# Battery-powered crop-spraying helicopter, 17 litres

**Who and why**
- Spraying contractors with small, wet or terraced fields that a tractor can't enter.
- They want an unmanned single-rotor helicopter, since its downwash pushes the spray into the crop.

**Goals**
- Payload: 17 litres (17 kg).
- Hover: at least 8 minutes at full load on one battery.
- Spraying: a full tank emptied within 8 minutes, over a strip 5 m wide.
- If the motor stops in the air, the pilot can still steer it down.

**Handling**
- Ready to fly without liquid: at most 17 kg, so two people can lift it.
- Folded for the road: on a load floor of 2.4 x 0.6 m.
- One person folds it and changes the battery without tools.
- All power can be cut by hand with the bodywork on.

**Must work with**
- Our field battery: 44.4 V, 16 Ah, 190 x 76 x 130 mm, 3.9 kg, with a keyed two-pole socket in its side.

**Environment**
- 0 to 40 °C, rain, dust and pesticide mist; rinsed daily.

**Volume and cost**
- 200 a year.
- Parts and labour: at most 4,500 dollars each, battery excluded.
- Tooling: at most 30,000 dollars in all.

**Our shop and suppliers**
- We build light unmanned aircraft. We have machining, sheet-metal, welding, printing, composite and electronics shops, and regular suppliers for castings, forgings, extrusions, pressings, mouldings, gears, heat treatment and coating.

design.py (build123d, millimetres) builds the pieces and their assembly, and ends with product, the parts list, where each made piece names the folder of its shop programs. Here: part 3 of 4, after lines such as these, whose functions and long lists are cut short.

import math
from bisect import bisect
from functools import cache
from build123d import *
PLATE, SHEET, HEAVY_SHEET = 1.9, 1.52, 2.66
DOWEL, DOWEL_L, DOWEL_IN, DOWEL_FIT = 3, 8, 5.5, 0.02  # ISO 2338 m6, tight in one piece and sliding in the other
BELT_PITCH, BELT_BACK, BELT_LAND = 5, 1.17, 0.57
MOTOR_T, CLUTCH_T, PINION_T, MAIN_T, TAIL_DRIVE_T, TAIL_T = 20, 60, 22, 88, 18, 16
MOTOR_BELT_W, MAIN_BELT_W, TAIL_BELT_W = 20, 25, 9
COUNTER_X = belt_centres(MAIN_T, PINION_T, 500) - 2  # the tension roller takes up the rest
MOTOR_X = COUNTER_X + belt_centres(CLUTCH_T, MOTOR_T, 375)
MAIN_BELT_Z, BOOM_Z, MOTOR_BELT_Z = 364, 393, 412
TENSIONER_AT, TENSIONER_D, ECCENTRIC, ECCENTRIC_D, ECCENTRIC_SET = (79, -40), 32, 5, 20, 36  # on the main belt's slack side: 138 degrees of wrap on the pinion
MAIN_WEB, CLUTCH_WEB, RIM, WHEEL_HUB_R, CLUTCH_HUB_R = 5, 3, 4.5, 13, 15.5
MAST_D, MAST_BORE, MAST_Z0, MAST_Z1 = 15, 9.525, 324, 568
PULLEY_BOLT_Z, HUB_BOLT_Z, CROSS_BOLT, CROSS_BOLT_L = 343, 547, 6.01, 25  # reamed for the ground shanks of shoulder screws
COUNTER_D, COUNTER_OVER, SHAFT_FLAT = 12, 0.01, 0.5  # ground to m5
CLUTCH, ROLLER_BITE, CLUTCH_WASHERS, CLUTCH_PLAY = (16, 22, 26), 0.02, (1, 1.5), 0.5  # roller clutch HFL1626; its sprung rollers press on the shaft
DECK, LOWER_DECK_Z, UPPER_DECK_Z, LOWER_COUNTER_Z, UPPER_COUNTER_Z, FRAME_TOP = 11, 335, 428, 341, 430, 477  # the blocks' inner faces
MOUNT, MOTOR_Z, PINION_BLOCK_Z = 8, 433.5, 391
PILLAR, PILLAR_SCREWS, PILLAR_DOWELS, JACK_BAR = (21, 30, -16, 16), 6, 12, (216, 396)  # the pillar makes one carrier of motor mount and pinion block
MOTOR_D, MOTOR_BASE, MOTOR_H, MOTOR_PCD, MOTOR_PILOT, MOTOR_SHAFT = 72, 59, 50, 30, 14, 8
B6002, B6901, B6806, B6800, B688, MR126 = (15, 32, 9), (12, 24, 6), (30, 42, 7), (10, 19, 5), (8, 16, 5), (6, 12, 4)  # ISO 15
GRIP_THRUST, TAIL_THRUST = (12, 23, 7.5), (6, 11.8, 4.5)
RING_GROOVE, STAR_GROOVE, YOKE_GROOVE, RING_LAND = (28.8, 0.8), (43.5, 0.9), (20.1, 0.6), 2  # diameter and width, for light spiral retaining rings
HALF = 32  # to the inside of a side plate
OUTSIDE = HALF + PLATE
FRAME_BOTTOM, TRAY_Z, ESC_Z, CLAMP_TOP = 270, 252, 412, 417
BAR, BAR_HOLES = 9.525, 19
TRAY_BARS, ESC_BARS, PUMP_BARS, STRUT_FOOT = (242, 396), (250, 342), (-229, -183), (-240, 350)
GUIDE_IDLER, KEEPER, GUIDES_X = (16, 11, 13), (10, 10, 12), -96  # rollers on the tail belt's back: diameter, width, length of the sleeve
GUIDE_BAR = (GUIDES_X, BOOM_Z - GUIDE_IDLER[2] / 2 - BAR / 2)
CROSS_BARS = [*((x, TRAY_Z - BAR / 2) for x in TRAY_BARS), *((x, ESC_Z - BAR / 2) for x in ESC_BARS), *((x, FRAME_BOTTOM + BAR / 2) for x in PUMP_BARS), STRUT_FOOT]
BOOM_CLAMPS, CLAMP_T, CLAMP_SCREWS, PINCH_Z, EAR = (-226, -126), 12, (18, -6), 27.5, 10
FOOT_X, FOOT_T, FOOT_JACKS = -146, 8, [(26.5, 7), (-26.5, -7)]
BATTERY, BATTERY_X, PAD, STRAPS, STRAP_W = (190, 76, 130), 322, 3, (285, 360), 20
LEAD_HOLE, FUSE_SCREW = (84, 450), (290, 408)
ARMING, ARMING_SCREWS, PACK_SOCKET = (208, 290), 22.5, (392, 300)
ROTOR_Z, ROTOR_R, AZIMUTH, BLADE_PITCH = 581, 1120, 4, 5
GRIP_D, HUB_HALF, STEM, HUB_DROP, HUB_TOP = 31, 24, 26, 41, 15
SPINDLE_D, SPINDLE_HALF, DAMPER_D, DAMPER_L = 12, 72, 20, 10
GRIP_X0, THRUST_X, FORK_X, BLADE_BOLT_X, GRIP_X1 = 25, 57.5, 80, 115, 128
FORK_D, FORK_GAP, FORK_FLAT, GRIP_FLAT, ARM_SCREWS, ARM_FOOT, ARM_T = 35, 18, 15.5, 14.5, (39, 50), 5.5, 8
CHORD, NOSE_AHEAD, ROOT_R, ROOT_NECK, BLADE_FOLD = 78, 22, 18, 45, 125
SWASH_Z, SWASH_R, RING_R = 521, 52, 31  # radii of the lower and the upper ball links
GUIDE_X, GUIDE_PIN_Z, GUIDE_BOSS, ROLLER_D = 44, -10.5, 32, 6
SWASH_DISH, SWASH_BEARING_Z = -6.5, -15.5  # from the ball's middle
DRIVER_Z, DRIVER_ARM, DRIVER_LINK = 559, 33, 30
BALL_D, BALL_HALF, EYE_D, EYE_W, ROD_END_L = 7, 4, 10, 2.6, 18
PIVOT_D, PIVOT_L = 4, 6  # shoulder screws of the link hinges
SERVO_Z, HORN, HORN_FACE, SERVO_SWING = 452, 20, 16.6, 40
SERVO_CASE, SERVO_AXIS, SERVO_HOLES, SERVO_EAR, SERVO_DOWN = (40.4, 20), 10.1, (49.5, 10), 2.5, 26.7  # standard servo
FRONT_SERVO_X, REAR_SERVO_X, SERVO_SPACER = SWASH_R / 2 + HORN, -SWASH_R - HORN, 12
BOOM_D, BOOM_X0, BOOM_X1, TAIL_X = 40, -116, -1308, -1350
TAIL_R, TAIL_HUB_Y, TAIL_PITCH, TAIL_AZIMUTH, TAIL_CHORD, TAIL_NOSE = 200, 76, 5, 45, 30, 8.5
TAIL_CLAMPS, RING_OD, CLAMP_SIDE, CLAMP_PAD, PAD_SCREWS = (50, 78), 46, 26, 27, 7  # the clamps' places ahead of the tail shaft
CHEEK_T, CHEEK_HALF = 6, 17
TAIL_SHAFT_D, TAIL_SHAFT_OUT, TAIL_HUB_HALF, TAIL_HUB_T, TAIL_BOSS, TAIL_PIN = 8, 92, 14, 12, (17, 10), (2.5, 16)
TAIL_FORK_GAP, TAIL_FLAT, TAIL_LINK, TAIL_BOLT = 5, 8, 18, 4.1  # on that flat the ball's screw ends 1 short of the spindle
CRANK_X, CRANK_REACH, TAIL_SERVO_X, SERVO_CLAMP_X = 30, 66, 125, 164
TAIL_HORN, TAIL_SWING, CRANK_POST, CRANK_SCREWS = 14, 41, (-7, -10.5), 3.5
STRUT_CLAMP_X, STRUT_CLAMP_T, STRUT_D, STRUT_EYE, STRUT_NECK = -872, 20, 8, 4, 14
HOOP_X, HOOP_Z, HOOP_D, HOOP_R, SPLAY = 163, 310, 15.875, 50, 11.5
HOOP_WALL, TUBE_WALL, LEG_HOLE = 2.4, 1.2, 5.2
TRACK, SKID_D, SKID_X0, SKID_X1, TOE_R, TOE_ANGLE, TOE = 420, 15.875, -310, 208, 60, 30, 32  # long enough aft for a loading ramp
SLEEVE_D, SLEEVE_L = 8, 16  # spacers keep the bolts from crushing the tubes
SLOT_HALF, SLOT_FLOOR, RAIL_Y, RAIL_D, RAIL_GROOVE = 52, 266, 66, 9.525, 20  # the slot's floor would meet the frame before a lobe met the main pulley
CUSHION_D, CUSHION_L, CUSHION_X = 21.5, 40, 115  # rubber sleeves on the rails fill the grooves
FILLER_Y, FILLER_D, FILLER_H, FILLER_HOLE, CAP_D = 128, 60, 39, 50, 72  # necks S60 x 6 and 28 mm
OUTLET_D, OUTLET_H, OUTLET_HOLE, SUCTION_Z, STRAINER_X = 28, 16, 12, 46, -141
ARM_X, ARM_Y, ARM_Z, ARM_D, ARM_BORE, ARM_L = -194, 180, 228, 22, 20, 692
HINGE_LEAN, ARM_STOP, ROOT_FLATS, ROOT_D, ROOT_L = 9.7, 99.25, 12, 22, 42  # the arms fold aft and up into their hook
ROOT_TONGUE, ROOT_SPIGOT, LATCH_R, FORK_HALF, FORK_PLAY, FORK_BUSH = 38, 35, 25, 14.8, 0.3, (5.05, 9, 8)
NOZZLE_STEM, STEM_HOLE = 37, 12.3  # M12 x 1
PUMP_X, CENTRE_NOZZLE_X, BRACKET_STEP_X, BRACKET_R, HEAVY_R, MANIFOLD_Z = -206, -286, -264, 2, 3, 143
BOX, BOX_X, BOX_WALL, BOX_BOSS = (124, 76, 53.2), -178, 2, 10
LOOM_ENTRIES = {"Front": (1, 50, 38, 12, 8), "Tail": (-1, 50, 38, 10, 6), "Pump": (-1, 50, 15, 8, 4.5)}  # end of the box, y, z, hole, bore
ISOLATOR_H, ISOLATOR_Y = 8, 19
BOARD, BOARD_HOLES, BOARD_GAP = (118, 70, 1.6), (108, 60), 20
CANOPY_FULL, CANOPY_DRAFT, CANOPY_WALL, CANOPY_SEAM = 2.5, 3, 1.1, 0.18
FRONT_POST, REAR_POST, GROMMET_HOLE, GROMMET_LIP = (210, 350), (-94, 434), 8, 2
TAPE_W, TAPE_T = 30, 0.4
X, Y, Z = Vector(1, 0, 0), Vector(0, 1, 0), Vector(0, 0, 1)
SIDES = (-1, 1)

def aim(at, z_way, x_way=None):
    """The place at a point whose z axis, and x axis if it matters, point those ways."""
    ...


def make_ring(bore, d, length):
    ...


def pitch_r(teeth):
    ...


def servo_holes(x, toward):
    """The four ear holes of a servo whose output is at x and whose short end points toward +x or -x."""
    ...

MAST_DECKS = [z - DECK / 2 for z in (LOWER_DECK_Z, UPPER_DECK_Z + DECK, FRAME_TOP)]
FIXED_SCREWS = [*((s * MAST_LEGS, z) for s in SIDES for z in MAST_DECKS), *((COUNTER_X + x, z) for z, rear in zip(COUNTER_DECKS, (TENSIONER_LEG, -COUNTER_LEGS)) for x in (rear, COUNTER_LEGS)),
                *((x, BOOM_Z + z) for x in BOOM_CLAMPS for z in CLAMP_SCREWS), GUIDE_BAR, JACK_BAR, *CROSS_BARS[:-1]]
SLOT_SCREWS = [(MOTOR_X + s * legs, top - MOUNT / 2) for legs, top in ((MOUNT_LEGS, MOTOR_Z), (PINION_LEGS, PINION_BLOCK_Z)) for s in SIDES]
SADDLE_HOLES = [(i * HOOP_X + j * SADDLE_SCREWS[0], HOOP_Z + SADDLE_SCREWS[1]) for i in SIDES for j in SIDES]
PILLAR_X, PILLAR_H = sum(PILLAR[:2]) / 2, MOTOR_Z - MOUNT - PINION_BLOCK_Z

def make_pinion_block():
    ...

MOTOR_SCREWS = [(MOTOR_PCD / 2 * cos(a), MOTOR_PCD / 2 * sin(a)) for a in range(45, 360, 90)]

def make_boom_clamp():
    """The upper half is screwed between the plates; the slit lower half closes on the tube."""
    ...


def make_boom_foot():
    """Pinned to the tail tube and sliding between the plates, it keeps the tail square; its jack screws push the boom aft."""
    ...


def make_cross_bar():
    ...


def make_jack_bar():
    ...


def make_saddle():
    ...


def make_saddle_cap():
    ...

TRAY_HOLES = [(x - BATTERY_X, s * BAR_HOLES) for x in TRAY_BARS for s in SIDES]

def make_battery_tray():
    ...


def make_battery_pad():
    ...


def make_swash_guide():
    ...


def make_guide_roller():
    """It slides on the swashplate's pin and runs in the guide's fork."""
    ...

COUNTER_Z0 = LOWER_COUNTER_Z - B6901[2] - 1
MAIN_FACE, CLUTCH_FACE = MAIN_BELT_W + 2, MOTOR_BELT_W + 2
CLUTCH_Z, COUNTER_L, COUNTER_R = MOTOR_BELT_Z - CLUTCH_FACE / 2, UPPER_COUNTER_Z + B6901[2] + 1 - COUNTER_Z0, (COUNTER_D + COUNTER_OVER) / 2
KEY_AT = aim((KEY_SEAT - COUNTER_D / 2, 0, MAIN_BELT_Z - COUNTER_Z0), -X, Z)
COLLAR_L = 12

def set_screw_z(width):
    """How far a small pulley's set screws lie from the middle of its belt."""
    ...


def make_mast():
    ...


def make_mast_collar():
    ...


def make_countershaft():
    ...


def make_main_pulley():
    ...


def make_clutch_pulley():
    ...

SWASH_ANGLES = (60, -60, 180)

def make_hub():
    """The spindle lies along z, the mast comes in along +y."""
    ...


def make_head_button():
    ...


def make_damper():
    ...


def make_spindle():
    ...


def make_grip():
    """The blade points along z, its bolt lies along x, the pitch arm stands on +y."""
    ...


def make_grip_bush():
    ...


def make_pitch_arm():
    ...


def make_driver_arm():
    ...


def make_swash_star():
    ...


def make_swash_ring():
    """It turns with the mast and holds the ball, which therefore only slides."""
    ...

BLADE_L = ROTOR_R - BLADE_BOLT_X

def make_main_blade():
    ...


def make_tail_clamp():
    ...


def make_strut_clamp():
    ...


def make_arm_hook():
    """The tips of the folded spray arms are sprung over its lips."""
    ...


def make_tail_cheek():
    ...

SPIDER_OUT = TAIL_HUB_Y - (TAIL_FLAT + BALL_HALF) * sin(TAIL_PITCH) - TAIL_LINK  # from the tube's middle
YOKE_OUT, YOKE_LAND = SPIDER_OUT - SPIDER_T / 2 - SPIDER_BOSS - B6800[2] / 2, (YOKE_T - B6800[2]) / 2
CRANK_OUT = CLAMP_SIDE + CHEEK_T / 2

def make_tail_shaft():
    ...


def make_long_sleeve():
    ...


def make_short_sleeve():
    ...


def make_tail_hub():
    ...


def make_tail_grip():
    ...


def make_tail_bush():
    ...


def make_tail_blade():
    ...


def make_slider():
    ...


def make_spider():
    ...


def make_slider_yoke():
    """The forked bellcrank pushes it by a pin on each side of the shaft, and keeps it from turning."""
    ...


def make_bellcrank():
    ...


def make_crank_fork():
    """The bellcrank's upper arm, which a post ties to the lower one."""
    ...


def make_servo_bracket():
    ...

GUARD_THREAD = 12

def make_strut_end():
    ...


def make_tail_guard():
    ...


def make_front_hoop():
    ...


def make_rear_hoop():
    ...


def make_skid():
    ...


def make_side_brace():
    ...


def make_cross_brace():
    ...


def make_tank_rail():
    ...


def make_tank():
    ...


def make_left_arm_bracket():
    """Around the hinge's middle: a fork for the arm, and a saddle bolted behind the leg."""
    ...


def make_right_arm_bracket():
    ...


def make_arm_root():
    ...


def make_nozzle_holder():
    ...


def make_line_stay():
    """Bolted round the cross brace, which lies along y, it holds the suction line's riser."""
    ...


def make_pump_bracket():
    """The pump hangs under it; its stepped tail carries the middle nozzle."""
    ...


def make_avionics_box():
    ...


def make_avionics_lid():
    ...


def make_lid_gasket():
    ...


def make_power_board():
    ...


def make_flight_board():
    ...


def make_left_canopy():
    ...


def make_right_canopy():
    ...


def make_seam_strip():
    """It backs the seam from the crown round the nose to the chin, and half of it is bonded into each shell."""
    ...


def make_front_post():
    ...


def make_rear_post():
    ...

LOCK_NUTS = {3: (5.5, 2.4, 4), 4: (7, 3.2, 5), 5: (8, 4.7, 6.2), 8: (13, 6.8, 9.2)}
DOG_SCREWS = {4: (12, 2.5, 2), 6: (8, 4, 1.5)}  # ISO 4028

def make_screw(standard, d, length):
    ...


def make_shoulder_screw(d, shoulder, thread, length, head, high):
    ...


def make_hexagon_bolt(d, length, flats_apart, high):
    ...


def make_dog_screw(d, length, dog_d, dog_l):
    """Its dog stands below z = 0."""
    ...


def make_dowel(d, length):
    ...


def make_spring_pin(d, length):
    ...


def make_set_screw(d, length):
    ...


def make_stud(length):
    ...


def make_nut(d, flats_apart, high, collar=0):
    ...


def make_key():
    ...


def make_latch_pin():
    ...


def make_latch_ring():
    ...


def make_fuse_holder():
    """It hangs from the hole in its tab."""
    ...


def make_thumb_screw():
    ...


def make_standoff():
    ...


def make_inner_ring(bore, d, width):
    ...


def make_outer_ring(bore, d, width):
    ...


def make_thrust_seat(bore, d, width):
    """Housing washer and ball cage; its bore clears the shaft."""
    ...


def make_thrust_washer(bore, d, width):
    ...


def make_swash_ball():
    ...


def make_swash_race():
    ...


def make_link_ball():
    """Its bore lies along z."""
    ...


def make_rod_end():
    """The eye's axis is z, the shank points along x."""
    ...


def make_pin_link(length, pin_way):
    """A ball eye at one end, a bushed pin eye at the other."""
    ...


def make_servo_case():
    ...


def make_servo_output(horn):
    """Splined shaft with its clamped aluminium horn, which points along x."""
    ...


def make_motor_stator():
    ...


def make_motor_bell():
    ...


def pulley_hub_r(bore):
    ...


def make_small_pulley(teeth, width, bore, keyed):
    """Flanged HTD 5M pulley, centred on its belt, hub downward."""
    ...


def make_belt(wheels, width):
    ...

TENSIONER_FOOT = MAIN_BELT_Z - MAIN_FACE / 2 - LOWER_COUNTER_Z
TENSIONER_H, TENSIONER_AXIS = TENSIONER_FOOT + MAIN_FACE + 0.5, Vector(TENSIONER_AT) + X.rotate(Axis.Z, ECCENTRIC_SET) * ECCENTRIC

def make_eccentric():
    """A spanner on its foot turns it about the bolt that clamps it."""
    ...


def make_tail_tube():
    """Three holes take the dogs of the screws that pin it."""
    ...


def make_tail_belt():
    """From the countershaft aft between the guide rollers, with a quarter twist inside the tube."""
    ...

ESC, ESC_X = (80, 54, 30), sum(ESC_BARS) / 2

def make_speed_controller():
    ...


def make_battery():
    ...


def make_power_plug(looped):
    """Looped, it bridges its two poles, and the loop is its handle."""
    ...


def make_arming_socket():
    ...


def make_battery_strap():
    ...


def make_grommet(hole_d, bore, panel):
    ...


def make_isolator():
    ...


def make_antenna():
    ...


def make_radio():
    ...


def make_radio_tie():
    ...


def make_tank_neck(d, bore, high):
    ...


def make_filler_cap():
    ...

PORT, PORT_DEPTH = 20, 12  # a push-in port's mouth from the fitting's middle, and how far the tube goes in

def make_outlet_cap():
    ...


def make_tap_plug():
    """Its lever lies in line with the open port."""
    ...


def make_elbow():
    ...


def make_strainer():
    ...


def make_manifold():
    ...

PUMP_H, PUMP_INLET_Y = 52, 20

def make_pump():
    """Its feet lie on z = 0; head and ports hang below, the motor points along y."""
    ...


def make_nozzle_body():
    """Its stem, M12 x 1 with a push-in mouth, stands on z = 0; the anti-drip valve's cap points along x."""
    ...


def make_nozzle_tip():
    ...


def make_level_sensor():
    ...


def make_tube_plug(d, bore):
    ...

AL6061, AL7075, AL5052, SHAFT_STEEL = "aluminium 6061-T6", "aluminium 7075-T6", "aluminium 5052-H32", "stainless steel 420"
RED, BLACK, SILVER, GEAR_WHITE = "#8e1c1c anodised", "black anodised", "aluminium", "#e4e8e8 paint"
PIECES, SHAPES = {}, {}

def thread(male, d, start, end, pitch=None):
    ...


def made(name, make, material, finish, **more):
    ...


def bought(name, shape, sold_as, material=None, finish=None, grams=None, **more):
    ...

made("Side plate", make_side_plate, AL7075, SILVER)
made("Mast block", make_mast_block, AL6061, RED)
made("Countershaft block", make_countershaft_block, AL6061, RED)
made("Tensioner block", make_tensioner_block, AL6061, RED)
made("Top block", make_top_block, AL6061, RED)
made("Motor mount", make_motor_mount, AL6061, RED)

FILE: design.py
made("Pinion block", make_pinion_block, AL6061, RED)
made("Boom clamp", make_boom_clamp, AL6061, RED)
made("Cross bar", make_cross_bar, AL6061, BLACK)
made("Jack bar", make_jack_bar, AL6061, BLACK)
made("Boom foot", make_boom_foot, AL6061, BLACK)
made("Saddle", make_saddle, AL6061, BLACK)
made("Saddle cap", make_saddle_cap, AL6061, BLACK)
made("Battery tray", make_battery_tray, AL5052, BLACK)
made("Battery pad", make_battery_pad, "foam", "black rubber")
made("Swash guide", make_swash_guide, AL7075, BLACK)
made("Guide roller", make_guide_roller, "phosphor bronze", "bronze")
made("Mast", make_mast, SHAFT_STEEL, "ground steel")
made("Mast collar", make_mast_collar, AL7075, RED)
made("Countershaft", make_countershaft, "case-hardening steel 16MnCr5", "ground steel")
made("Main pulley", make_main_pulley, AL6061, BLACK)
made("Clutch pulley", make_clutch_pulley, AL7075, BLACK)
made("Hub", make_hub, AL7075, RED)
made("Head button", make_head_button, AL6061, RED)
made("Damper", make_damper, "rubber NBR", "black rubber")
made("Spindle", make_spindle, SHAFT_STEEL, "ground steel")
made("Grip", make_grip, AL7075, RED)
made("Grip bush", make_grip_bush, "stainless steel 303", "stainless steel")
made("Pitch arm", make_pitch_arm, AL7075, RED)
made("Driver arm", make_driver_arm, AL7075, BLACK)
made("Swash star", make_swash_star, AL7075, RED)
made("Swash ring", make_swash_ring, AL7075, RED)
made("Tail clamp", make_tail_clamp, AL6061, BLACK, threads=[thread(False, 6, (0, BOOM_D / 2, 0), (0, CLAMP_PAD, 0))])
made("Strut clamp", make_strut_clamp, AL6061, BLACK)
made("Arm hook", make_arm_hook, AL7075, SILVER)
made("Tail cheek", make_tail_cheek, AL6061, RED)
made("Tail shaft", make_tail_shaft, SHAFT_STEEL, "ground steel")
made("Long sleeve", make_long_sleeve, AL6061, SILVER)
made("Short sleeve", make_short_sleeve, AL6061, SILVER)
made("Tail hub", make_tail_hub, AL7075, RED)
made("Tail grip", make_tail_grip, AL7075, RED)
made("Tail bush", make_tail_bush, "stainless steel 303", "stainless steel")
made("Tail blade", make_tail_blade, "PA6-GF30", "#d8dadc plastic")
made("Slider", make_slider, "phosphor bronze", "bronze")
made("Spider", make_spider, AL7075, BLACK)
made("Slider yoke", make_slider_yoke, AL6061, BLACK)
made("Bellcrank", make_bellcrank, AL7075, BLACK)
made("Crank fork", make_crank_fork, AL7075, BLACK)
made("Servo bracket", make_servo_bracket, AL5052, BLACK)
made("Strut end", make_strut_end, AL6061, SILVER)
made("Tail guard", make_tail_guard, "alloy steel 42CrMo4", "#55585a paint", threads=[thread(True, 6, (0, 0, 0), (GUARD_THREAD, 0, 0))])
made("Front hoop", make_front_hoop, AL6061, GEAR_WHITE)
made("Rear hoop", make_rear_hoop, AL6061, GEAR_WHITE)
made("Skid", make_skid, AL6061, GEAR_WHITE)
made("Side brace", make_side_brace, AL6061, GEAR_WHITE)
made("Cross brace", make_cross_brace, AL6061, GEAR_WHITE)
made("Tank rail", make_tank_rail, AL6061, BLACK)
made("Tank", make_tank, "HDPE", "#ecebe2 plastic")
made("Left arm bracket", make_left_arm_bracket, "PA12", "black plastic")
made("Right arm bracket", make_right_arm_bracket, "PA12", "black plastic")
made("Arm root", make_arm_root, AL6061, "#a89660 anodised")
made("Nozzle holder", make_nozzle_holder, "PA12", "black plastic")
made("Line stay", make_line_stay, "PA12", "black plastic")
made("Pump bracket", make_pump_bracket, AL5052, BLACK)
made("Avionics box", make_avionics_box, "PA12", "#aab2b6 plastic")
made("Avionics lid", make_avionics_lid, "PA12", "#aab2b6 plastic")
made("Lid gasket", make_lid_gasket, "foam", "black rubber")  # closed-cell EPDM
made("Power board", make_power_board, "FR4", "green plastic")
made("Flight board", make_flight_board, "FR4", "green plastic")
made("Left canopy", make_left_canopy, "ASA", "white plastic")
made("Right canopy", make_right_canopy, "ASA", "white plastic")
made("Front post", make_front_post, AL6061, SILVER)
made("Rear post", make_rear_post, AL6061, SILVER)

STRUT_Y = OUTSIDE + STRUT_EYE / 2
STRUT_L = round(math.dist(STRUT_FOOT, (STRUT_CLAMP_X, BOOM_Z - PAD_SCREWS)) - 2 * STRUT_NECK - 0.1, 1)
for name, size in (("6002", B6002), ("6901", B6901), ("6800", B6800), ("688", B688)):
    bought(f"Bearing {name} inner", (make_inner_ring, *size), f"BEARING {name}")
    bought(f"Bearing {name} outer", (make_outer_ring, *size), f"BEARING {name}")
for name, size, grams in (("6806", B6806, 24), ("MR126", MR126, 1.7)):
    for ring, make in (("inner", make_inner_ring), ("outer", make_outer_ring)):
        bought(f"Bearing {name} {ring}", (make, *size), "stainless sealed ball bearing {}-2RS, {} x {} x {}".format(name, *size), SHAFT_STEEL, "ground steel", grams / 2)
for name, size, code, grams in (("Grip", GRIP_THRUST, "F12-23M", 12), ("Tail", TAIL_THRUST, "F6-12M", 2)):
    bought(f"{name} thrust seat", (make_thrust_seat, *size), f"thrust ball bearing {code}, greased", "bearing steel 100Cr6", "ground steel", grams * 0.6)
    bought(f"{name} thrust washer", (make_thrust_washer, *size), f"thrust ball bearing {code}, greased", "bearing steel 100Cr6", "ground steel", grams * 0.4)
for name, make in (("Swash ball", make_swash_ball), ("Swash race", make_swash_race)):
    bought(name, (make,), "dry-running polymer spherical plain bearing EGLM-15, 15 x 26 x 12, bore E10", "PA6", "black plastic", 1.8)
bought("Clutch", (make_ring, CLUTCH[0] - ROLLER_BITE, *CLUTCH[1:]), "one-way roller clutch with bearings HFL1626, 16 x 22 x 26, 20 N m", "bearing steel 100Cr6", "ground steel", 22)
for name, bore, thick in zip(("Lower clutch washer", "Upper clutch washer"), (CLUTCH[0], COUNTER_D), CLUTCH_WASHERS):
    bought(name, (make_ring, bore + 0.1, 26, thick), f"bronze thrust washer {bore} x 26 x {thick}", "phosphor bronze", "bronze", round(0.007 * (26 ** 2 - bore ** 2) * thick, 1))
for name, kind, bore, d, thick in (("Ring clip", "shaft 30", RING_GROOVE[0], 33.6, 0.65), ("Star clip", "bore 42", 37, STAR_GROOVE[0], 0.8), ("Yoke clip", "bore 19", 16.6, YOKE_GROOVE[0], 0.45)):
    bought(name, (make_ring, bore, d, thick), f"spiral retaining ring, light, stainless, {kind}", "stainless spring steel 301", "bright steel", round(0.006 * (d * d - bore * bore) * thick, 1), flexible=True)
bought("Key", (make_key,), "parallel key DIN6885 A 4 x 4 x 20, steel C45", "steel C45", "bright steel", 2.4)
bought("Main blade", (make_main_blade,), f"carbon-epoxy rotor blade {BLADE_L} x {CHORD}, bushed root 18 for M8, of a pair matched in mass and balance", "carbon fibre", "#3a3d40 paint", 450)
for name, d, length, shank, grams in (("Blade bolt", 8, 45, 32, 20), ("Tail bolt", 4, 25, 17, 3)):
    bought(name, (make_screw, "ISO7380", d, length), f"shanked blade bolt M{d} x {length}, plain for {shank}, button head, 10.9", "alloy steel 42CrMo4", "zinc steel", grams, threads=[thread(True, d, (0, 0, -shank), (0, 0, -length))])
for name, make, grams in (("Latch pin", make_latch_pin, 7), ("Latch ring", make_latch_ring, 0.89)):
    bought(name, (make,), "quick-release pin 5, grip 30, with sprung ball and folding ring, stainless, 12 kN", "stainless steel 304", "stainless steel", grams)
bought("Tap fuse", (make_fuse_holder,), "sealed in-line holder with mini blade fuse, 58 V 5 A", "TPE", "black plastic", 8)
for name, shape, sold_as, more in (("Rod end", (make_rod_end,), "metal rod end M3, female, ball 7 with collars", {"threads": [thread(False, 3, (ROD_END_L, 0, 0), (ROD_END_L - 10, 0, 0))]}),
                                   ("Driver link", (make_pin_link, DRIVER_LINK, Y), f"metal ball link, {DRIVER_LINK} between centres, crossed pin eye", {}),
                                   ("Tail link", (make_pin_link, TAIL_LINK, Z), "metal ball link, 18 between centres, pin eye", {})):
    bought(name, shape, sold_as, AL7075, BLACK, 1.5, **more)
    bought(name + " ball", (make_link_ball,), sold_as, SHAFT_STEEL, "bright steel", 1)
for name, horn, sold_as in (("Swash servo", HORN, "waterproof digital servo, standard 40 x 20, metal gears and horn, plug-in lead, 7.4 V 4 A, 3.2 N m"),
                            ("Tail servo", TAIL_HORN, "waterproof tail servo, standard 40 x 20, metal gears and horn, 7.4 V 3 A, 2 N m")):
    bought(name, (make_servo_case,), sold_as, "aluminium and nylon", "black plastic", 66)
    bought(name + " output", (make_servo_output, horn), sold_as, AL7075, RED, 4, threads=[thread(False, 3, (horn, 0, HORN_FACE), (horn, 0, HORN_FACE - 4))])
MOTOR = "fan-cooled brushless outrunner motor 6230, 380 KV, 44.4 V, 5.5 kW, shaft 8"
bought("Motor stator", (make_motor_stator,), MOTOR, "copper on silicon steel", "copper", 600, threads=[thread(False, 4, (*at, 0), (*at, 8)) for at in MOTOR_SCREWS])
bought("Motor bell", (make_motor_bell,), MOTOR, "aluminium and steel", BLACK, 350)
SMALL_PULLEYS = {"Motor pulley": (MOTOR_T, MOTOR_BELT_W, MOTOR_SHAFT), "Pinion pulley": (PINION_T, MAIN_BELT_W, COUNTER_D), "Tail drive pulley": (TAIL_DRIVE_T, TAIL_BELT_W, COUNTER_D), "Tail pulley": (TAIL_T, TAIL_BELT_W, TAIL_SHAFT_D)}
for (name, (teeth, width, bore)), grams in zip(SMALL_PULLEYS.items(), (46, 62, 22, 18)):
    bought(name, (make_small_pulley, teeth, width, bore, keyed := teeth == PINION_T), f"timing pulley HTD 5M, {teeth} teeth, {width} mm belt, bore {bore}" + " with keyway" * keyed, AL6061, SILVER, grams,
           threads=[thread(False, 4, way * (bore / 2) - Z * set_screw_z(width), way * pulley_hub_r(bore) - Z * set_screw_z(width)) for way in (X, Y)])
bought("Motor belt", (make_belt, [((0, 0), pitch_r(CLUTCH_T)), ((MOTOR_X - COUNTER_X, 0), pitch_r(MOTOR_T))], MOTOR_BELT_W),
       "high-power timing belt round-tooth 5 mm (5M HP), 20 wide, endless, 375 long, 75 teeth", "rubber", "black rubber", 27, flexible=True)
bought("Main belt", (make_belt, [((0, 0), pitch_r(MAIN_T)), (TENSIONER_AXIS, -TENSIONER_D / 2 - BELT_BACK), ((COUNTER_X, 0), pitch_r(PINION_T))], MAIN_BELT_W),
       "high-power timing belt round-tooth 5 mm (5M HP), 25 wide, endless, 500 long, 100 teeth", "rubber", "black rubber", 45, flexible=True)
TENSIONER = "eccentric belt tensioner, smooth roller 32 x 27 on two sealed ball bearings, for M6"
bought("Eccentric", (make_eccentric,), TENSIONER, AL7075, SILVER, 42)
bought("Tension roller", (make_ring, ECCENTRIC_D + 0.1, TENSIONER_D, MAIN_FACE), TENSIONER, AL7075, BLACK, 36)
for name, (d, width, length), grams in (("Guide idler", GUIDE_IDLER, 5), ("Keeper", KEEPER, 2)):
    bought(name + " sleeve", (make_ring, 3.05, 5.5, length), sold_as := f"smooth belt idler {d} x {width} on two sealed ball bearings, bore 3", SHAFT_STEEL, "ground steel", 1.5)
    bought(name, (make_ring, 5.6, d, width), sold_as, AL6061, SILVER, grams)
bought("Tail belt", (make_tail_belt,), "timing belt round-tooth 5 mm, 9 wide, endless, 2980 long, 596 teeth", "rubber", "black rubber", 91, flexible=True)
bought("Tail tube", (make_tail_tube,), f"carbon fibre tube 40 x 36, {BOOM_X0 - BOOM_X1} long, cut and drilled by its supplier", "carbon fibre", "#1e2624 paint", 440)
bought("Spray arm", (make_ring, ARM_BORE, ARM_D, ARM_L - ROOT_L), f"carbon fibre tube 22 x 20, {ARM_L - ROOT_L} long", "carbon fibre", "#1e2624 paint", 66)
bought("Fork bush", (make_ring, *FORK_BUSH), "plain bronze bush 5 x 9 x 8", "phosphor bronze", "bronze", 3)
bought("Rail cushion", (make_ring, RAIL_D - 0.3, CUSHION_D, CUSHION_L), f"EPDM rubber sleeve 9 x 21.5, {CUSHION_L} long", "rubber EPDM", "black rubber", 13)
bought("Strut", (make_ring, STRUT_D - 2, STRUT_D, STRUT_L), f"carbon fibre tube 8 x 6, {STRUT_L:.0f} long", "carbon fibre", "#1e2624 paint", 21)
bought("Speed controller", (make_speed_controller,), "brushless speed controller with governor, 14S, 200 A, and servo supply 7.4 V 10 A, 30 A peak", "aluminium", BLACK, 230)
bought("Battery", (make_battery,), "hard-case lithium battery 12S 44.4 V 16 Ah with protection, fuse, thermistor and keyed socket", "lithium cells in an ABS case", "black plastic", 3900)
bought("Battery plug", (make_power_plug, False), "keyed two-pole angled plug, 8 mm contacts, 150 A", "PA6", "black plastic", 28)
bought("Arming socket", (make_arming_socket,), "keyed two-pole panel socket, 8 mm contacts, 150 A, splash-proof", "PA6", "black plastic", 32)
bought("Arming plug", (make_power_plug, True), "anti-spark arming plug with pull loop, 8 mm contacts, 150 A", "PA6", "#8e1c1c plastic", 28)
bought("Battery strap", (make_battery_strap,), "hook-and-loop strap 20 x 500", "fabric", "black fabric", 9, flexible=True)
bought("Antenna", (make_antenna,), "satellite receiver with compass, 5 V, stud M6", "ABS", "black plastic", 26, threads=[thread(True, 6, (0, 0, 0), (0, 0, -6.5))])
bought("Radio", (make_radio,), "control and telemetry radio with status lamp, 5 V, tube mount", "ABS", "white plastic", 24)
bought("Radio tie", (make_radio_tie,), "cable tie 4.8 x 200, black", "PA6", "black plastic", 1, flexible=True)
bought("Level sensor", (make_level_sensor,), "capacitive empty-tank sensor, 5 to 24 V, open collector, clip for 8 mm tube", "ABS", "black plastic", 5)
bought("Isolator", (make_isolator,), "rubber buffer mount 8 x 8 M3, stud and tapped hole", "rubber", "black rubber", 2,
       threads=[thread(True, 3, (0, 0, 0), (0, 0, -6)), thread(False, 3, (0, 0, ISOLATOR_H), (0, 0, ISOLATOR_H - 4.5))])
bought("Standoff", (make_standoff,), "hexagon standoff M3 x 20, male-female, aluminium", AL6061, SILVER, 1.4, threads=[thread(True, 3, (0, 0, 0), (0, 0, -6)), thread(False, 3, (0, 0, BOARD_GAP), (0, 0, BOARD_GAP - 8))])
bought("Insert", (make_ring, 3, 4, -4), "INSERT M3x4")
bought("Canopy grommet", (make_grommet, GROMMET_HOLE, 2.8, CANOPY_WALL), "canopy grommet, rubber, 8 x 2.8 x 1", "rubber", "#c8ccd0 rubber", 0.5)  # it keeps its thumb screw captive
for name, (*_, d, bore) in LOOM_ENTRIES.items():  # each loom is bedded in silicone sealant here
    bought(name + " loom grommet", (make_grommet, d, bore, BOX_WALL), f"cable sealing grommet IP67, EPDM, {d} x {bore} x {BOX_WALL}", "rubber EPDM", "black rubber", d / 20)
bought("Sealing washer", (make_ring, 3.05, 7, 1), "bonded sealing washer M3, stainless with EPDM lip", "stainless steel 304", "bright steel", 0.2)
bought("Breather", (make_ring, 0, 10, 0.3), "self-adhesive vent membrane 10 on a polyester carrier, IP67", "PET", "white plastic", 0.05)
bought("Lead grommet", (make_grommet, 16, 12, PLATE), "open cable grommet, rubber, 16 x 12 x 2", "rubber", "black rubber", 1)
bought("Seam strip", (make_seam_strip,), f"woven glass tape {TAPE_W} wide, laid in methacrylate resin", "glass fibre", "white plastic", 17)
for name, d, bore, high, pitch, grams in (("Filler neck", FILLER_D, FILLER_HOLE, FILLER_H, 6, 32), ("Outlet neck", OUTLET_D, OUTLET_HOLE, OUTLET_H, 3, 8)):
    bought(name, (make_tank_neck, d, bore, high), f"spin-weld threaded neck {d} x {pitch}", "HDPE", "#ecebe2 plastic", grams, threads=[thread(True, d, (0, 0, 3), (0, 0, high), pitch)])
bought("Filler cap", (make_filler_cap,), "vented screw cap S60 x 6 with EPDM gasket", "PP", "#dde6f0 plastic", 26, threads=[thread(False, FILLER_D, (0, 0, 0), (0, 0, -29), 6)])
TAP = "tank outlet cap 28 mm with EPDM gasket and quarter-turn angle tap, push-in 8 mm"
bought("Outlet cap", (make_outlet_cap,), TAP, "PP", "black plastic", 14, threads=[thread(False, OUTLET_D, (0, 0, 0), (0, 0, 12), 3)])
bought("Tap plug", (make_tap_plug,), TAP, "PP", "#e8e6dc plastic", 3)
bought("Elbow", (make_elbow,), "push-in union elbow, 8 mm tube", "acetal (POM)", "black plastic", 9)
bought("Strainer", (make_strainer,), "in-line strainer, 100 mesh, push-in 8 mm", "PP", "black plastic", 16)
bought("Manifold", (make_manifold,), "push-in manifold, 8 mm inlet, five 6 mm outlets", "acetal (POM)", "black plastic", 24)
bought("Pump", (make_pump,), "diaphragm pump 12 V 36 W, 2.5 l/min at 3 bar, push-in 8 mm", "PP and steel", "black plastic", 340)
NOZZLE = "flat-fan spray nozzle 110-015 with anti-drip valve, stem M12 x 1, push-in 6 mm"
bought("Nozzle body", (make_nozzle_body,), NOZZLE, "acetal (POM)", "black plastic", 22, threads=[thread(True, 12, (0, 0, 0), (0, 0, NOZZLE_STEM), 1)])
bought("Nozzle tip", (make_nozzle_tip,), NOZZLE, "acetal (POM)", "#e0c020 plastic", 6)

bought("Nozzle nut", (make_nut, 12, 16, 4), "panel nut M12 x 1, nylon", "PA6", "black plastic", 1, threads=[thread(False, 12, (0, 0, 0), (0, 0, 4), 1)])
STRAINER_Z, PUMP_Z, TUBE_END = 106, FRAME_BOTTOM - HEAVY_SHEET, PORT - PORT_DEPTH
PUMP_PORT_Z = PUMP_Z - PUMP_H - 6
for name, length in (("Sump tube", -STRAINER_X - 2 * TUBE_END), ("Riser tube", STRAINER_Z - SUCTION_Z - 2 * TUBE_END), ("Pressure tube", PUMP_PORT_Z + PORT_DEPTH - MANIFOLD_Z - 4 - TUBE_END)):
    bought(name, (make_ring, 6, 8, length), f"nylon tube 8 x 6, {length:.0f} long", "PA12", "#e8e6dc plastic", round(length * 0.023, 1))
bought("Skid plug", (make_tube_plug, SKID_D, SKID_D - 2 * TUBE_WALL + 0.4), "rubber end plug for 5/8 inch tube", "rubber", "#d0d4d4 rubber", 1)
bought("Arm plug", (make_tube_plug, ARM_D, ARM_BORE + 0.4), "rubber end plug for 22 mm tube", "rubber", "black rubber", 2)
for bore, d, thick in ((12, 16, 1), (8, 10.5, 1.5), (6, 8, 0.5)):
    bought(f"Shim {bore}", (make_ring, bore + 0.05, d, thick), f"shim washer {bore} x {d} x {thick}", "stainless steel 304", "bright steel", round(0.006 * (d * d - bore * bore) * thick, 2))
for name, length in (("Servo spacer", SERVO_SPACER), ("Strut spacer", OUTSIDE - CLAMP_SIDE), ("Bracket spacer", CHEEK_T)):
    bought(name, (make_ring, 3.2, 6, length), f"aluminium spacer 3.2 x 6 x {length:.0f}", AL6061, SILVER, 0.6)
bought("Hoop sleeve", (make_ring, 5.2, SLEEVE_D, SLEEVE_L), f"aluminium spacer 5.2 x {SLEEVE_D} x {SLEEVE_L}", AL6061, SILVER, 1.3)
bought("Pivot screw", (make_shoulder_screw, PIVOT_D, PIVOT_L, 3, 5, 7, 3), "shoulder screw 4 x 6, M3 x 5, 10.9", "alloy steel 42CrMo4", "zinc steel", 1.6, threads=[thread(True, 3, (0, 0, -PIVOT_L), (0, 0, -PIVOT_L - 5))])
for name, length in (("Tail spindle", 20), ("Cross bolt", CROSS_BOLT_L)):
    bought(name, (make_shoulder_screw, 6, length, 5, 9.5, 10, 4.5), f"precision shoulder screw 6 x {length}, rolled thread M5 x 9.5, 10.9", "alloy steel 42CrMo4", "zinc steel", round(3.8 + 0.22 * length, 1),
           threads=[thread(True, 5, (0, 0, -length), (0, 0, -length - 9.5))])
for d, (length, _, dog) in DOG_SCREWS.items():
    bought(f"Dog screw M{d}", (make_dog_screw, d, *DOG_SCREWS[d]), f"dog-point set screw ISO 4028 M{d} x {length}, stainless", "stainless steel 304", "bright steel", 1, threads=[thread(True, d, (0, 0, 0), (0, 0, length - dog))])
bought("Tensioner bolt", (make_hexagon_bolt, 6, 45, 10, 4), "ISO4017 M6x45", finish="zinc steel")
bought("Tail pin", (make_spring_pin, *TAIL_PIN), "slotted spring pin ISO 8752 2.5 x 16, heavy duty, 4.38 kN", "spring steel", "oiled spring steel", 0.37, flexible=True)
bought("Dowel", (make_dowel, DOWEL, DOWEL_L), "ISO2338 3x8")
bought("Thumb screw", (make_thumb_screw,), "low knurled thumb screw M3 x 10, DIN 653", "stainless steel 303", "bright steel", 2.6, threads=[thread(True, 3, (0, 0, 0), (0, 0, -10))])
bought("Guide pin", (make_dowel, 4, 30), "ISO2338 4x30")
bought("Spindle washer", (make_ring, 8.4, 16, 1.6), "ISO7089 M8")
bought("Washer M5", (make_ring, 5.3, 10, 1), "ISO7089 M5")
bought("Guard nut", (make_nut, 6, 10, 3.2), "ISO4035 M6")
for d, sizes in LOCK_NUTS.items():
    bought(f"Lock nut M{d}", (make_nut, d, *sizes), f"ISO10511 M{d}")


def cap_screw(d, length):
    bought(name := f"Cap screw M{d}x{length}", (make_screw, "ISO4762", d, length), f"ISO4762 M{d}x{length}", finish="zinc steel")  # 12.9, zinc flake
    return name


def button_screw(d, length):
    bought(name := f"Button screw M{d}x{length}", (make_screw, "ISO7380", d, length), f"ISO7380 M{d}x{length}", finish="zinc steel")  # 10.9, zinc flake
    return name


def set_screw(d, length):
    bought(name := f"Set screw M{d}x{length}", (make_set_screw, d, length), f"ISO4026 M{d}x{length}")
    return name


def link_rod(length):
    bought(name := f"Link rod M3x{length}", (make_stud, length), f"ROD M3x{length}")
    return name


# ======== Assembly: every copy's place and body, in the order in which it is fitted
# Screws that go into metal take threadlocker; the others have lock nuts.
PLACES, BODIES, JOINS, JOINTS, LOOPS, STOPS, DRIVES, ROLLERS = {}, {"frame": []}, [], [], [], [], [], []


def point(place):
    return [round(v, 3) for v in getattr(place, "position", place)]


def way_of(place, way=Z):
    return (place * Pos(way)).position - place.position


def copy(name, place, body):
    PLACES.setdefault(name, []).append(place)
    BODIES.setdefault(body, []).append(label := f"{name}-{len(PLACES[name])}")
    return label


def joint(name, kind, on, at, axis, **more):
    JOINTS.append({"name": name, "type": kind, "on": on, "moves": name, "at": point(at), "axis": [round(v, 6) for v in axis], **more})


def loop(first, second, at, axis, **more):
    LOOPS.append({"between": [first, second], "at": point(at), "axis": point(axis), "type": "ball", **more})


def push_fit(ring, shaft):
    return [[ring, shaft, "press"]]  # a push fit on an h5 shaft; the ring is located by its balls and its seated outer ring


class Bench:
    """The steps that build one group. A list as `way` is a path of several moves."""

    def __init__(self, name, body="frame"):
        self.name, self.body, self.steps = name, body, []

    def step(self, labels, way, travel=60, **more):
        how = {} if way is None else {"path": [point(move) for move in way]} if isinstance(way, list) else {"from": [round(v, 6) for v in way.normalized()], "travel": travel}
        self.steps.append({"put": labels, **how, **more})
        return labels

    def put(self, name, place, way=None, travel=60, body=None, join=(), **more):
        label = self.step([copy(name, place, body or self.body)], way, travel, **more)[0]
        JOINS.extend([label, other, join[0]] for other in join[1:])
        return label

    def unit(self, parts, way, travel=60):
        return self.step([copy(name, place, body or self.body) for name, place, body in parts], way, travel)

    def fasten(self, name, places, body=None, travel=None):
        """Screws and nuts come in along their own axis."""
        travel = travel or (float(name.rpartition("x")[2]) + 2 if " M" in name and "x" in name else 13)
        batches = {}
        for place in places:
            batches.setdefault(tuple(point(way_of(place))), []).append(place)
        return [label for batch in batches.values() for label in self.step([copy(name, p, body or self.body) for p in batch], way_of(batch[0]), travel)]

    def bearing(self, size, place, way, housing, inner_body, outer_body=None):
        outer, inner = self.unit([(f"Bearing {size} outer", place, outer_body), (f"Bearing {size} inner", place, inner_body)], way, 90)
        JOINS.append([outer, housing, "press"])
        return inner

    def take(self, group, way=None, travel=100):
        self.steps.append({"group": group.name, "steps": group.steps})
        self.step(["@" + group.name], way, travel)


def servo(bench, kind, name, place, horn_way, swing, torque, speed):
    """Fits a servo; gives the place of the ball on its horn."""
    horn = aim(place.position, way_of(place), horn_way)
    parts = bench.unit([(kind, place, None), (kind + " output", horn, name)], way_of(place))
    joint(name, "hinge", "frame", place, horn_way.cross(Z if kind == "Swash servo" else X), range=[-swing, swing])
    DRIVES.append({"joint": name, "by": parts, "rated": round(torque / 3, 1), "peak": torque, "speed": speed})
    return horn * Pos(SHAPES[kind + " output"][1], 0, HORN_FACE + BALL_HALF)


def ball_link(bench, name, first, second, length, way):
    """A rod with two ball ends. Each end: its body, the ball's place, the screw's length."""
    link, along = Bench(name, name), (second[1].position - first[1].position).normalized()
    stud = link.put(link_rod(length), aim((first[1].position + second[1].position + along * length) / 2, along))
    for (body, ball, _), inward in ((first, along), (second, -along)):
        axis = way_of(ball)
        eye, _ = link.unit([("Rod end", aim(ball.position, axis - inward * axis.dot(inward), inward), None), ("Rod end ball", ball, body)], -inward, 15)
        JOINS.append([eye, stud, "glue"])  # threadlocker
    bench.take(link, way)
    for body, ball, screw in (first, second):
        bench.fasten(button_screw(3, screw), [ball * Pos(0, 0, BALL_HALF)], body)
    joint(name, "ball", first[0], first[1], along)
    loop(name, second[0], second[1], way_of(second[1]))


def small_pulley(bench, name, place, body, way=None):
    teeth, width, bore = SMALL_PULLEYS[name]
    label = bench.put(name, place, way or way_of(place), 120, body)
    bench.fasten(set_screw(4, 5), [place * aim(side * (bore / 2 - flat + 5) - Z * set_screw_z(width), side) for side, flat in ((X, SHAFT_FLAT), (Y, 0))], body)
    return label


def cross_bolt(bench, place, half):
    bench.fasten("Cross bolt", [place * Pos(0, 0, half)], "rotor", 37)
    for name, out in (("Washer M5", half), ("Lock nut M5", half + 1)):
        bench.fasten(name, [place * aim((0, 0, -out), -Z)], "rotor")


def dowels(bench, host, faces):
    for face in faces:
        bench.put("Dowel", face * Pos(0, 0, -DOWEL_IN), way_of(face), 12, join=("press", host))


def idler(bench, kind, name, place, way, pulley, belt, shaft):
    """A roller on a belt's back; it stands on that place."""
    _, width, length = GUIDE_IDLER if kind == "Guide idler" else KEEPER
    _, roller = bench.unit([(kind + " sleeve", place, "frame"), (kind, place * Pos(0, 0, (length - width) / 2), name)], way, 30)
    joint(name, "hinge", "frame", place * Pos(0, 0, length / 2), way_of(place))
    ROLLERS.append({"follows": name, "drive": shaft, "between": [roller, pulley], "belt": belt, "crossed": True})


def pinch_screw(place, z=0):
    return place * aim((-EAR, -PINCH_Z, z), -X)


def through_bolts(bench, length, places, above, below):
    """M5 bolts with a washer at each end, through what lies that far above and below each place."""
    for name, faces in ((cap_screw(5, length), [p * Pos(0, 0, above) for p in places]), ("Lock nut M5", [p * aim((0, 0, -below), -Z) for p in places])):
        bench.fasten("Washer M5", faces)
        bench.fasten(name, [face * Pos(0, 0, 1) for face in faces])


def on_plate(side, at, out=0):
    return aim((at[0], side * (OUTSIDE + out), at[1]), Y * side)


line = Bench("helicopter")

# ---- Transmission
for name, x in (("rotor", 0), ("countershaft", COUNTER_X), ("motor", MOTOR_X)):
    joint(name, "hinge", "frame", (x, 0, UPPER_DECK_Z), -Z)
blocks = {}
for pieces, size, x, width, thick, body, levels in ((["Mast block"] * 2, "6002", 0, B6002[2], DECK, "rotor", (LOWER_DECK_Z, UPPER_DECK_Z)),
                                                    (["Tensioner block", "Countershaft block"], "6901", COUNTER_X, B6901[2], MOUNT, "countershaft", (LOWER_COUNTER_Z, UPPER_COUNTER_Z))):
    for word, piece, z, facing in zip(("lower", "upper"), pieces, levels, (Z, -Z)):
        bench = blocks[word, body] = Bench(f"{word} {body} block")
        housing = bench.put(piece, place := aim((x, 0, z), facing))
        JOINS.append([bench.bearing(size, place * Pos(0, 0, -width), facing, housing, body), "Countershaft-1" if x else "Mast-1", "press"])
        dowels(bench, housing, [place * aim((0, s * HALF, -thick / 2), Y * s) for s in SIDES])
counter = Bench("countershaft", "countershaft")
counter.put("Countershaft", place := Pos(COUNTER_X, 0, COUNTER_Z0))
small_pulley(counter, "Tail drive pulley", Pos(COUNTER_X, 0, BOOM_Z), "countershaft", -Z)
counter.put("Key", place * KEY_AT, -X)
small_pulley(counter, "Pinion pulley", Pos(COUNTER_X, 0, MAIN_BELT_Z), "countershaft", -Z)
counter.put("Shim 12", Pos(COUNTER_X, 0, LOWER_COUNTER_Z), -Z)
TURNED = Rot(0, 0, AZIMUTH)
mast = Bench("mast", "rotor")
mast.put("Mast", TURNED * Pos(0, 0, MAST_Z0))
mast.put("Main pulley", TURNED * Pos(0, 0, MAIN_BELT_Z - MAIN_FACE / 2), -Z)
cross_bolt(mast, TURNED * aim((0, 0, PULLEY_BOLT_Z), X), WHEEL_HUB_R)
CLUTCH_AT = Pos(COUNTER_X, 0, CLUTCH_Z)
freewheel = Bench("freewheel", "countershaft")
freewheel.put("Clutch pulley", CLUTCH_AT)
freewheel.put("Clutch", CLUTCH_AT, Z, join=("press", "Clutch pulley-1"))
JOINS.append(["Clutch-1", "Countershaft-1", "press"])  # its rollers wedge under drive, and run free when the motor stops
top = Bench("top block")
top.put("Top block", Pos(0, 0, FRAME_TOP))
JOINS.append([top.bearing("6002", Pos(0, 0, FRAME_TOP - B6002[2]), Z, "Top block-1", "rotor"), "Mast-1", "press"])
dowels(top, "Top block-1", [aim((0, s * HALF, MAST_DECKS[-1]), Y * s) for s in SIDES])
top.put("Swash guide", place := aim((GUIDE_X, 0, FRAME_TOP - DECK / 2), X), X)
top.fasten(button_screw(3, 8), [place * Pos(s * 5, 0, PLATE) for s in SIDES])
counter.put("Lower clutch washer", CLUTCH_AT * Pos(0, 0, -CLUTCH_WASHERS[0]), Z)
counter.take(blocks["lower", "countershaft"], -Z)
mast.take(blocks["lower", "rotor"], -Z)
drive = Bench("transmission")
drive.take(counter)
drive.take(mast, -X, 130)
drive.put("Main belt", Pos(0, 0, MAIN_BELT_Z), in_place="wound")  # these two are endless, and looped over the shafts' ends
drive.put("Tail belt", Pos(COUNTER_X, 0, BOOM_Z), in_place="wound")
place = Pos(*TENSIONER_AT, LOWER_COUNTER_Z) * Rot(0, 0, ECCENTRIC_SET)
drive.unit([("Eccentric", place, None), ("Tension roller", place * Pos(ECCENTRIC, 0, TENSIONER_FOOT), "tension roller")], X - Y)
drive.put("Tensioner bolt", place * Pos(0, 0, TENSIONER_H), Z)
joint("tension roller", "hinge", "frame", TENSIONER_AXIS + Z * MAIN_BELT_Z, -Z)
ROLLERS.append({"follows": "tension roller", "drive": "countershaft", "between": ["Tension roller-1", "Pinion pulley-1"], "belt": "Main belt-1", "crossed": True})
drive.take(freewheel, Z, 180)
drive.put("Upper clutch washer", CLUTCH_AT * Pos(0, 0, CLUTCH[2] + CLUTCH_PLAY), Z, body="countershaft")
drive.put("Shim 12", Pos(COUNTER_X, 0, UPPER_COUNTER_Z - 1), Z, body="countershaft")
drive.put("Motor belt", Pos(COUNTER_X, 0, MOTOR_BELT_Z), Z, 180)
drive.take(blocks["upper", "countershaft"], Z)
drive.take(blocks["upper", "rotor"], Z, 160)
drive.take(top, Z, 120)
drive.put("Mast collar", place := TURNED * aim((0, 0, FRAME_TOP + COLLAR_L), -Z, -X), Z, 170, "rotor")  # it only keeps the top bearing in its seat
drive.fasten(set_screw(5, 6), [place * aim(way * (MAST_D / 2 + 6) + Z * 5, way) for way in (X, Y)], "rotor")
support = Bench("pinion block")
support.put("Pinion block", Pos(MOTOR_X, 0, PINION_BLOCK_Z))
JOINS += push_fit(support.bearing("688", Pos(MOTOR_X, 0, PINION_BLOCK_Z - B688[2]), Z, "Pinion block-1", "motor"), "Motor bell-1")
support.put("Shim 8", Pos(MOTOR_X, 0, PINION_BLOCK_Z), Z, body="motor")
motor = Bench("motor unit")
motor.put("Motor mount", place := aim((MOTOR_X, 0, MOTOR_Z - MOUNT), -Z))
parts = motor.unit([("Motor stator", Pos(MOTOR_X, 0, MOTOR_Z), None), ("Motor bell", Pos(MOTOR_X, 0, MOTOR_Z), "motor")], Z)
DRIVES.append({"joint": "rotor", "by": parts, "rated": 32, "peak": 48, "speed": 6900})  # 115 A and 170 A through 12:1; governed at 1,150 rpm, where both rotors ask 27 N m with a full tank
motor.fasten(button_screw(4, 12), [place * Pos(*at, -3) for at in MOTOR_SCREWS])
dowels(motor, "Motor mount-1", [place * Pos(PILLAR_X, s * PILLAR_DOWELS, PILLAR_H) for s in SIDES])

# ---- Frame
plates, horn_balls = {s: Bench(f"{word} plate") for s, word in zip(SIDES, ("right", "left"))}, {}
for s, bench in plates.items():
    plate = bench.put("Side plate", aim((0, s * HALF + (s > 0) * PLATE, 0), -Y))
    name = bench.name.replace("plate", "servo")
    horn_balls[name] = servo(bench, "Swash servo", name, place := on_plate(s, (FRONT_SERVO_X, SERVO_Z)), -X, SERVO_SWING, 3.2, 460)
    bench.fasten(button_screw(3, 10), [place * Pos(*at, SERVO_EAR) for at in servo_holes(0, 1)])
    bench.fasten("Lock nut M3", [place * aim((*at, -PLATE), -Z, Y) for at in servo_holes(0, 1)])
    bench.unit([("Saddle", aim((i * HOOP_X, s * OUTSIDE, HOOP_Z), Y * -s, X * s), None) for i in SIDES] + [("Front post", on_plate(s, FRONT_POST), None), ("Rear post", on_plate(s, REAR_POST), None)], Y * s)
    bench.fasten(button_screw(3, 10), [aim((x, s * HALF, z), Y * -s) for x, z in SADDLE_HOLES])
    bench.fasten(button_screw(3, 8), [aim((x, s * HALF, z), Y * -s) for x, z in (FRONT_POST, REAR_POST)])
bench.put("Lead grommet", on_plate(1, LEAD_HOLE, -PLATE), Y)
bench.put("Tap fuse", FUSE_AT := on_plate(1, FUSE_SCREW), Y)
bench.fasten(button_screw(3, 10), [FUSE_AT * Pos(0, 0, 2)])
bench.fasten("Lock nut M3", [FUSE_AT * aim((0, 0, -PLATE), -Z)])
place = aim((REAR_SERVO_X, HALF - SERVO_SPACER, SERVO_Z), -Y, -X)
bench.unit([("Servo spacer", place * Pos(*at, -SERVO_SPACER), None) for at in servo_holes(0, 1)], -Y)
horn_balls["rear servo"] = servo(bench, "Swash servo", "rear servo", place, X, SERVO_SWING, 3.2, 460)
bench.fasten(button_screw(3, 25), [place * Pos(*at, SERVO_EAR) for at in servo_holes(0, 1)])
bench.fasten("Lock nut M3", [place * aim((*at, -SERVO_SPACER - PLATE), -Z, Y) for at in servo_holes(0, 1)])
plates[-1].put("Arming socket", ARMING_AT := on_plate(-1, ARMING), -Y)
plates[-1].fasten(button_screw(3, 10), [ARMING_AT * Pos(0, s * ARMING_SCREWS, 2.5) for s in SIDES])
plates[-1].fasten("Lock nut M3", [ARMING_AT * aim((0, s * ARMING_SCREWS, -PLATE), -Z) for s in SIDES])
line.take(plates[1])
line.take(drive, -Y, 130)
guides = Bench("belt guide")
guides.put("Cross bar", place := Pos(GUIDE_BAR[0], 0, GUIDE_BAR[1]))
for s, word in zip(SIDES, ("right", "left")):
    idler(guides, "Guide idler", word + " idler", place * Pos(0, s * BAR_HOLES, BAR / 2), Z, "Tail drive pulley-1", "Tail belt-1", "countershaft")
guides.fasten(cap_screw(3, 20), [sleeve * Pos(0, 0, GUIDE_IDLER[2]) for sleeve in PLACES["Guide idler sleeve"]])
line.take(guides, [Z * -25, Y * -120])
bench = Bench("boom foot")
bench.put("Boom foot", FOOT_AT := aim((FOOT_X, 0, BOOM_Z), X))
bench.fasten(cap_screw(4, 25), [FOOT_AT * aim((*at, BOOM_CLAMPS[1] - CLAMP_T / 2 - FOOT_X - 25), -Z) for at in FOOT_JACKS])  # set to 150 N a strand, which then sounds 28 Hz
line.take(bench, -Y, 120)
line.unit([("Cross bar", Pos(x, 0, z), None) for x, z in CROSS_BARS] + [("Jack bar", JACK_AT := Pos(JACK_BAR[0], 0, JACK_BAR[1]), None)] + [("Boom clamp", aim((x, 0, BOOM_Z), X), None) for x in BOOM_CLAMPS], -Y, 120)
line.fasten(button_screw(3, 8), [on_plate(1, at) for at in FIXED_SCREWS])
line.fasten(cap_screw(4, 20), [pinch_screw(place) for place in PLACES["Boom clamp"]])  # loose until the tail tube is in
line.take(plates[-1], -Y)
line.fasten(button_screw(3, 8), [on_plate(-1, at) for at in FIXED_SCREWS])
line.take(motor, Z)
small_pulley(line, "Motor pulley", Pos(MOTOR_X, 0, MOTOR_BELT_Z), "motor", -Z)
line.take(support, [Z * -10, X * 260])
line.fasten(cap_screw(3, 16), [aim((MOTOR_X + PILLAR_X, s * PILLAR_SCREWS, PINION_BLOCK_Z - MOUNT), -Z) for s in SIDES])
line.fasten(cap_screw(4, 20), [JACK_AT * aim(X * BAR / 2, X)])
line.fasten(button_screw(3, 8), [on_plate(s, at) for s in SIDES for at in SLOT_SCREWS])
line.put("Battery tray", TRAY_AT := Pos(BATTERY_X, 0, TRAY_Z), X, 200)
line.fasten(button_screw(3, 8), [TRAY_AT * Pos(*at, SHEET) for at in TRAY_HOLES])
line.put("Battery pad", TRAY_AT * Pos(0, 0, SHEET), [Z * 20, X * 200], join=("glue", "Battery tray-1"))
line.put("Speed controller", Pos(ESC_X, 0, ESC_Z), Z)
line.fasten(button_screw(3, 8), [Pos(x, s * BAR_HOLES, ESC_Z + 2) for x in ESC_BARS for s in SIDES])

# ---- Swashplate
SWASH_AT = Pos(0, 0, SWASH_Z)
joint("collective", "slide", "rotor", SWASH_AT, Z)
joint("swash ring", "ball", "collective", SWASH_AT, Z)
joint("swashplate", "hinge", "swash ring", SWASH_AT * Pos(0, 0, SWASH_BEARING_Z + B6806[2] / 2), Z)
ROLLER_AT = SWASH_AT * aim((GUIDE_X + PLATE / 2, 0, GUIDE_PIN_Z), X)
joint("guide roller", "slide", "swashplate", ROLLER_AT, X)
loop("frame", "guide roller", ROLLER_AT, X, type="slot", along=[0, 0, 1])
ring = Bench("swash ring", "swash ring")
ring.put("Swash ring", SWASH_AT * TURNED)
JOINS.append([ring.unit([("Swash race", SWASH_AT, None), ("Swash ball", SWASH_AT, "collective")], Z)[0], "Swash ring-1", "press"])
HUB_AT = TURNED * Pos(0, 0, ROTOR_Z)
HALVES = {f"blade {k + 1}": HUB_AT * Rot(0, 0, 180 * k) for k in range(2)}
reach = math.hypot(RING_R, DRIVER_Z - SWASH_Z)
DRIVER_DROOP = math.degrees(math.atan2(DRIVER_Z - SWASH_Z, RING_R) - math.acos((DRIVER_ARM ** 2 + reach ** 2 - DRIVER_LINK ** 2) / (2 * DRIVER_ARM * reach)))
DRIVERS = {name + " driver": half * Pos(0, 0, DRIVER_Z - ROTOR_Z) * Rot(0, DRIVER_DROOP, 0) for name, half in HALVES.items()}
for (arm, place), half in zip(DRIVERS.items(), HALVES.values()):
    link, side, elbow, ball = arm + " link", way_of(half, Y), place * Pos(DRIVER_ARM, 0, 0), half * aim((RING_R, 0, SWASH_Z - ROTOR_Z), X)
    up = (elbow.position - ball.position).normalized()
    ring.unit([("Driver link", aim(ball.position, side.cross(up), up), link), ("Driver link ball", ball, None)], way_of(ball))
    ring.fasten(button_screw(3, 14), [ball * Pos(0, 0, BALL_HALF)])
    joint(arm, "hinge", "rotor", place * Pos(0, STEM / 2 + PIVOT_L / 2, 0), side)
    joint(link, "hinge", arm, elbow, side)
    loop(link, "swash ring", ball, way_of(ball))
swash = Bench("swashplate", "swashplate")
swash.put("Swash star", SWASH_AT)
JOINS.append([swash.bearing("6806", place := SWASH_AT * Pos(0, 0, SWASH_BEARING_Z), -Z, "Swash star-1", "swash ring"), "Swash ring-1", "press"])
swash.put("Star clip", place * Rot(180, 0, 0), in_place="wound")
swash.put("Guide pin", SWASH_AT * aim((GUIDE_BOSS - 10, 0, GUIDE_PIN_Z), X), X, join=("press", "Swash star-1"))
swash.take(ring, Z)
swash.put("Ring clip", place * Rot(180, 0, 0), body="swash ring", in_place="wound")

swash.put("Guide roller", ROLLER_AT, X, body="guide roller")
line.take(swash, Z)
for name, angle in zip(("left servo", "right servo", "rear servo"), SWASH_ANGLES):
    out = X.rotate(Axis.Z, angle)
    ball_link(line, name + " rod", (name, horn_balls[name], 12), ("swashplate", SWASH_AT * aim(out * SWASH_R, out), 14), 50, [out * 8, Z * 130] if angle == 180 else out)

# ---- Rotor head
head = Bench("rotor head", "rotor")
head.put("Hub", HUB_AT * aim((0, 0, 0), X))
for half in HALVES.values():
    head.put("Damper", half * aim((HUB_HALF - DAMPER_L, 0, 0), X), way_of(half, X), join=("press", "Hub-1", "Spindle-1"))
head.put("Spindle", HUB_AT * aim((0, 0, 0), X), way_of(HUB_AT, X), 110)
for name, half in HALVES.items():
    body, out, pitched = name + " pitch", way_of(half, X), half * Rot(-BLADE_PITCH, 0, 0)
    along = lambda x: pitched * aim((x, 0, 0), X, Z)
    joint(body, "hinge", "rotor", along(THRUST_X), out)
    bench = Bench(name + " grip", body)
    grip = bench.put("Grip", along(0))
    JOINS += push_fit(bench.bearing("6901", along(GRIP_X0), -out, grip, "rotor"), "Spindle-1")
    bench.unit([("Grip thrust seat", along(THRUST_X), None), ("Grip thrust washer", along(THRUST_X + 0.7 * GRIP_THRUST[2]), "rotor")], out, 90)
    bench.put("Shim 12", along(THRUST_X + GRIP_THRUST[2]), out, 90, "rotor")
    bench.bearing("6901", along(SPINDLE_HALF - B6901[2]), out, grip, "rotor")
    bench.put("Pitch arm", pitched, way_of(pitched, -Y))
    bench.fasten(cap_screw(3, 12), [pitched * aim((x, -GRIP_FLAT - ARM_FOOT, 0), -Y) for x in ARM_SCREWS])
    head.put("Shim 12", along(HUB_HALF), out)
    head.take(bench, out)
    head.put("Spindle washer", along(SPINDLE_HALF), out, 70)
    head.put(button_screw(8, 16), along(SPINDLE_HALF + 1.6), out, 80)
head.put("Head button", HUB_AT * Pos(0, 0, HUB_TOP), Z)
head.fasten(button_screw(3, 8), [HUB_AT * Pos(0, 0, HUB_TOP + 2)])
line.take(head, Z)
cross_bolt(line, TURNED * aim((0, 0, HUB_BOLT_Z), Y), STEM / 2)
for arm, place in DRIVERS.items():
    line.put("Driver arm", place, way_of(place, Y), 30, arm)
    line.fasten("Pivot screw", [place * aim((DRIVER_ARM, -PIVOT_L / 2, 0), -Y)], arm)
    line.fasten("Pivot screw", [place * aim((0, STEM / 2 + PIVOT_L, 0), Y)], "rotor")
for name, half in HALVES.items():
    ball_link(line, name + " pitch link", (name + " pitch", half * Rot(-BLADE_PITCH, 0, 0) * aim((0, -RING_R, 0), -X), 14),
              ("swash ring", half * aim((0, -RING_R, SWASH_Z - ROTOR_Z), -Y), 12), 45, way_of(half, Vector(-0.3, -1, 0.5)))

# ---- Tail
TAIL_AT = Pos(TAIL_X, 0, BOOM_Z)
outboard = lambda z: TAIL_AT * aim((0, -z, 0), -Y) * Rot(0, 0, TAIL_AZIMUTH)
CRANK_AT = TAIL_AT * Pos(CRANK_X, -CRANK_OUT, -CHEEK_HALF - 0.1)
joint("tail rotor", "hinge", "frame", TAIL_AT, -Y)
joint("tail slider", "slide", "frame", outboard(YOKE_OUT), Y)
joint("spider", "turn-slide", "tail rotor", outboard(SPIDER_OUT), -Y)
LOOPS.append({"between": ["tail slider", "spider"], "at": point(outboard(YOKE_OUT)), "axis": [0, 1, 0]})
joint("bellcrank", "hinge", "frame", CRANK_AT, Z)
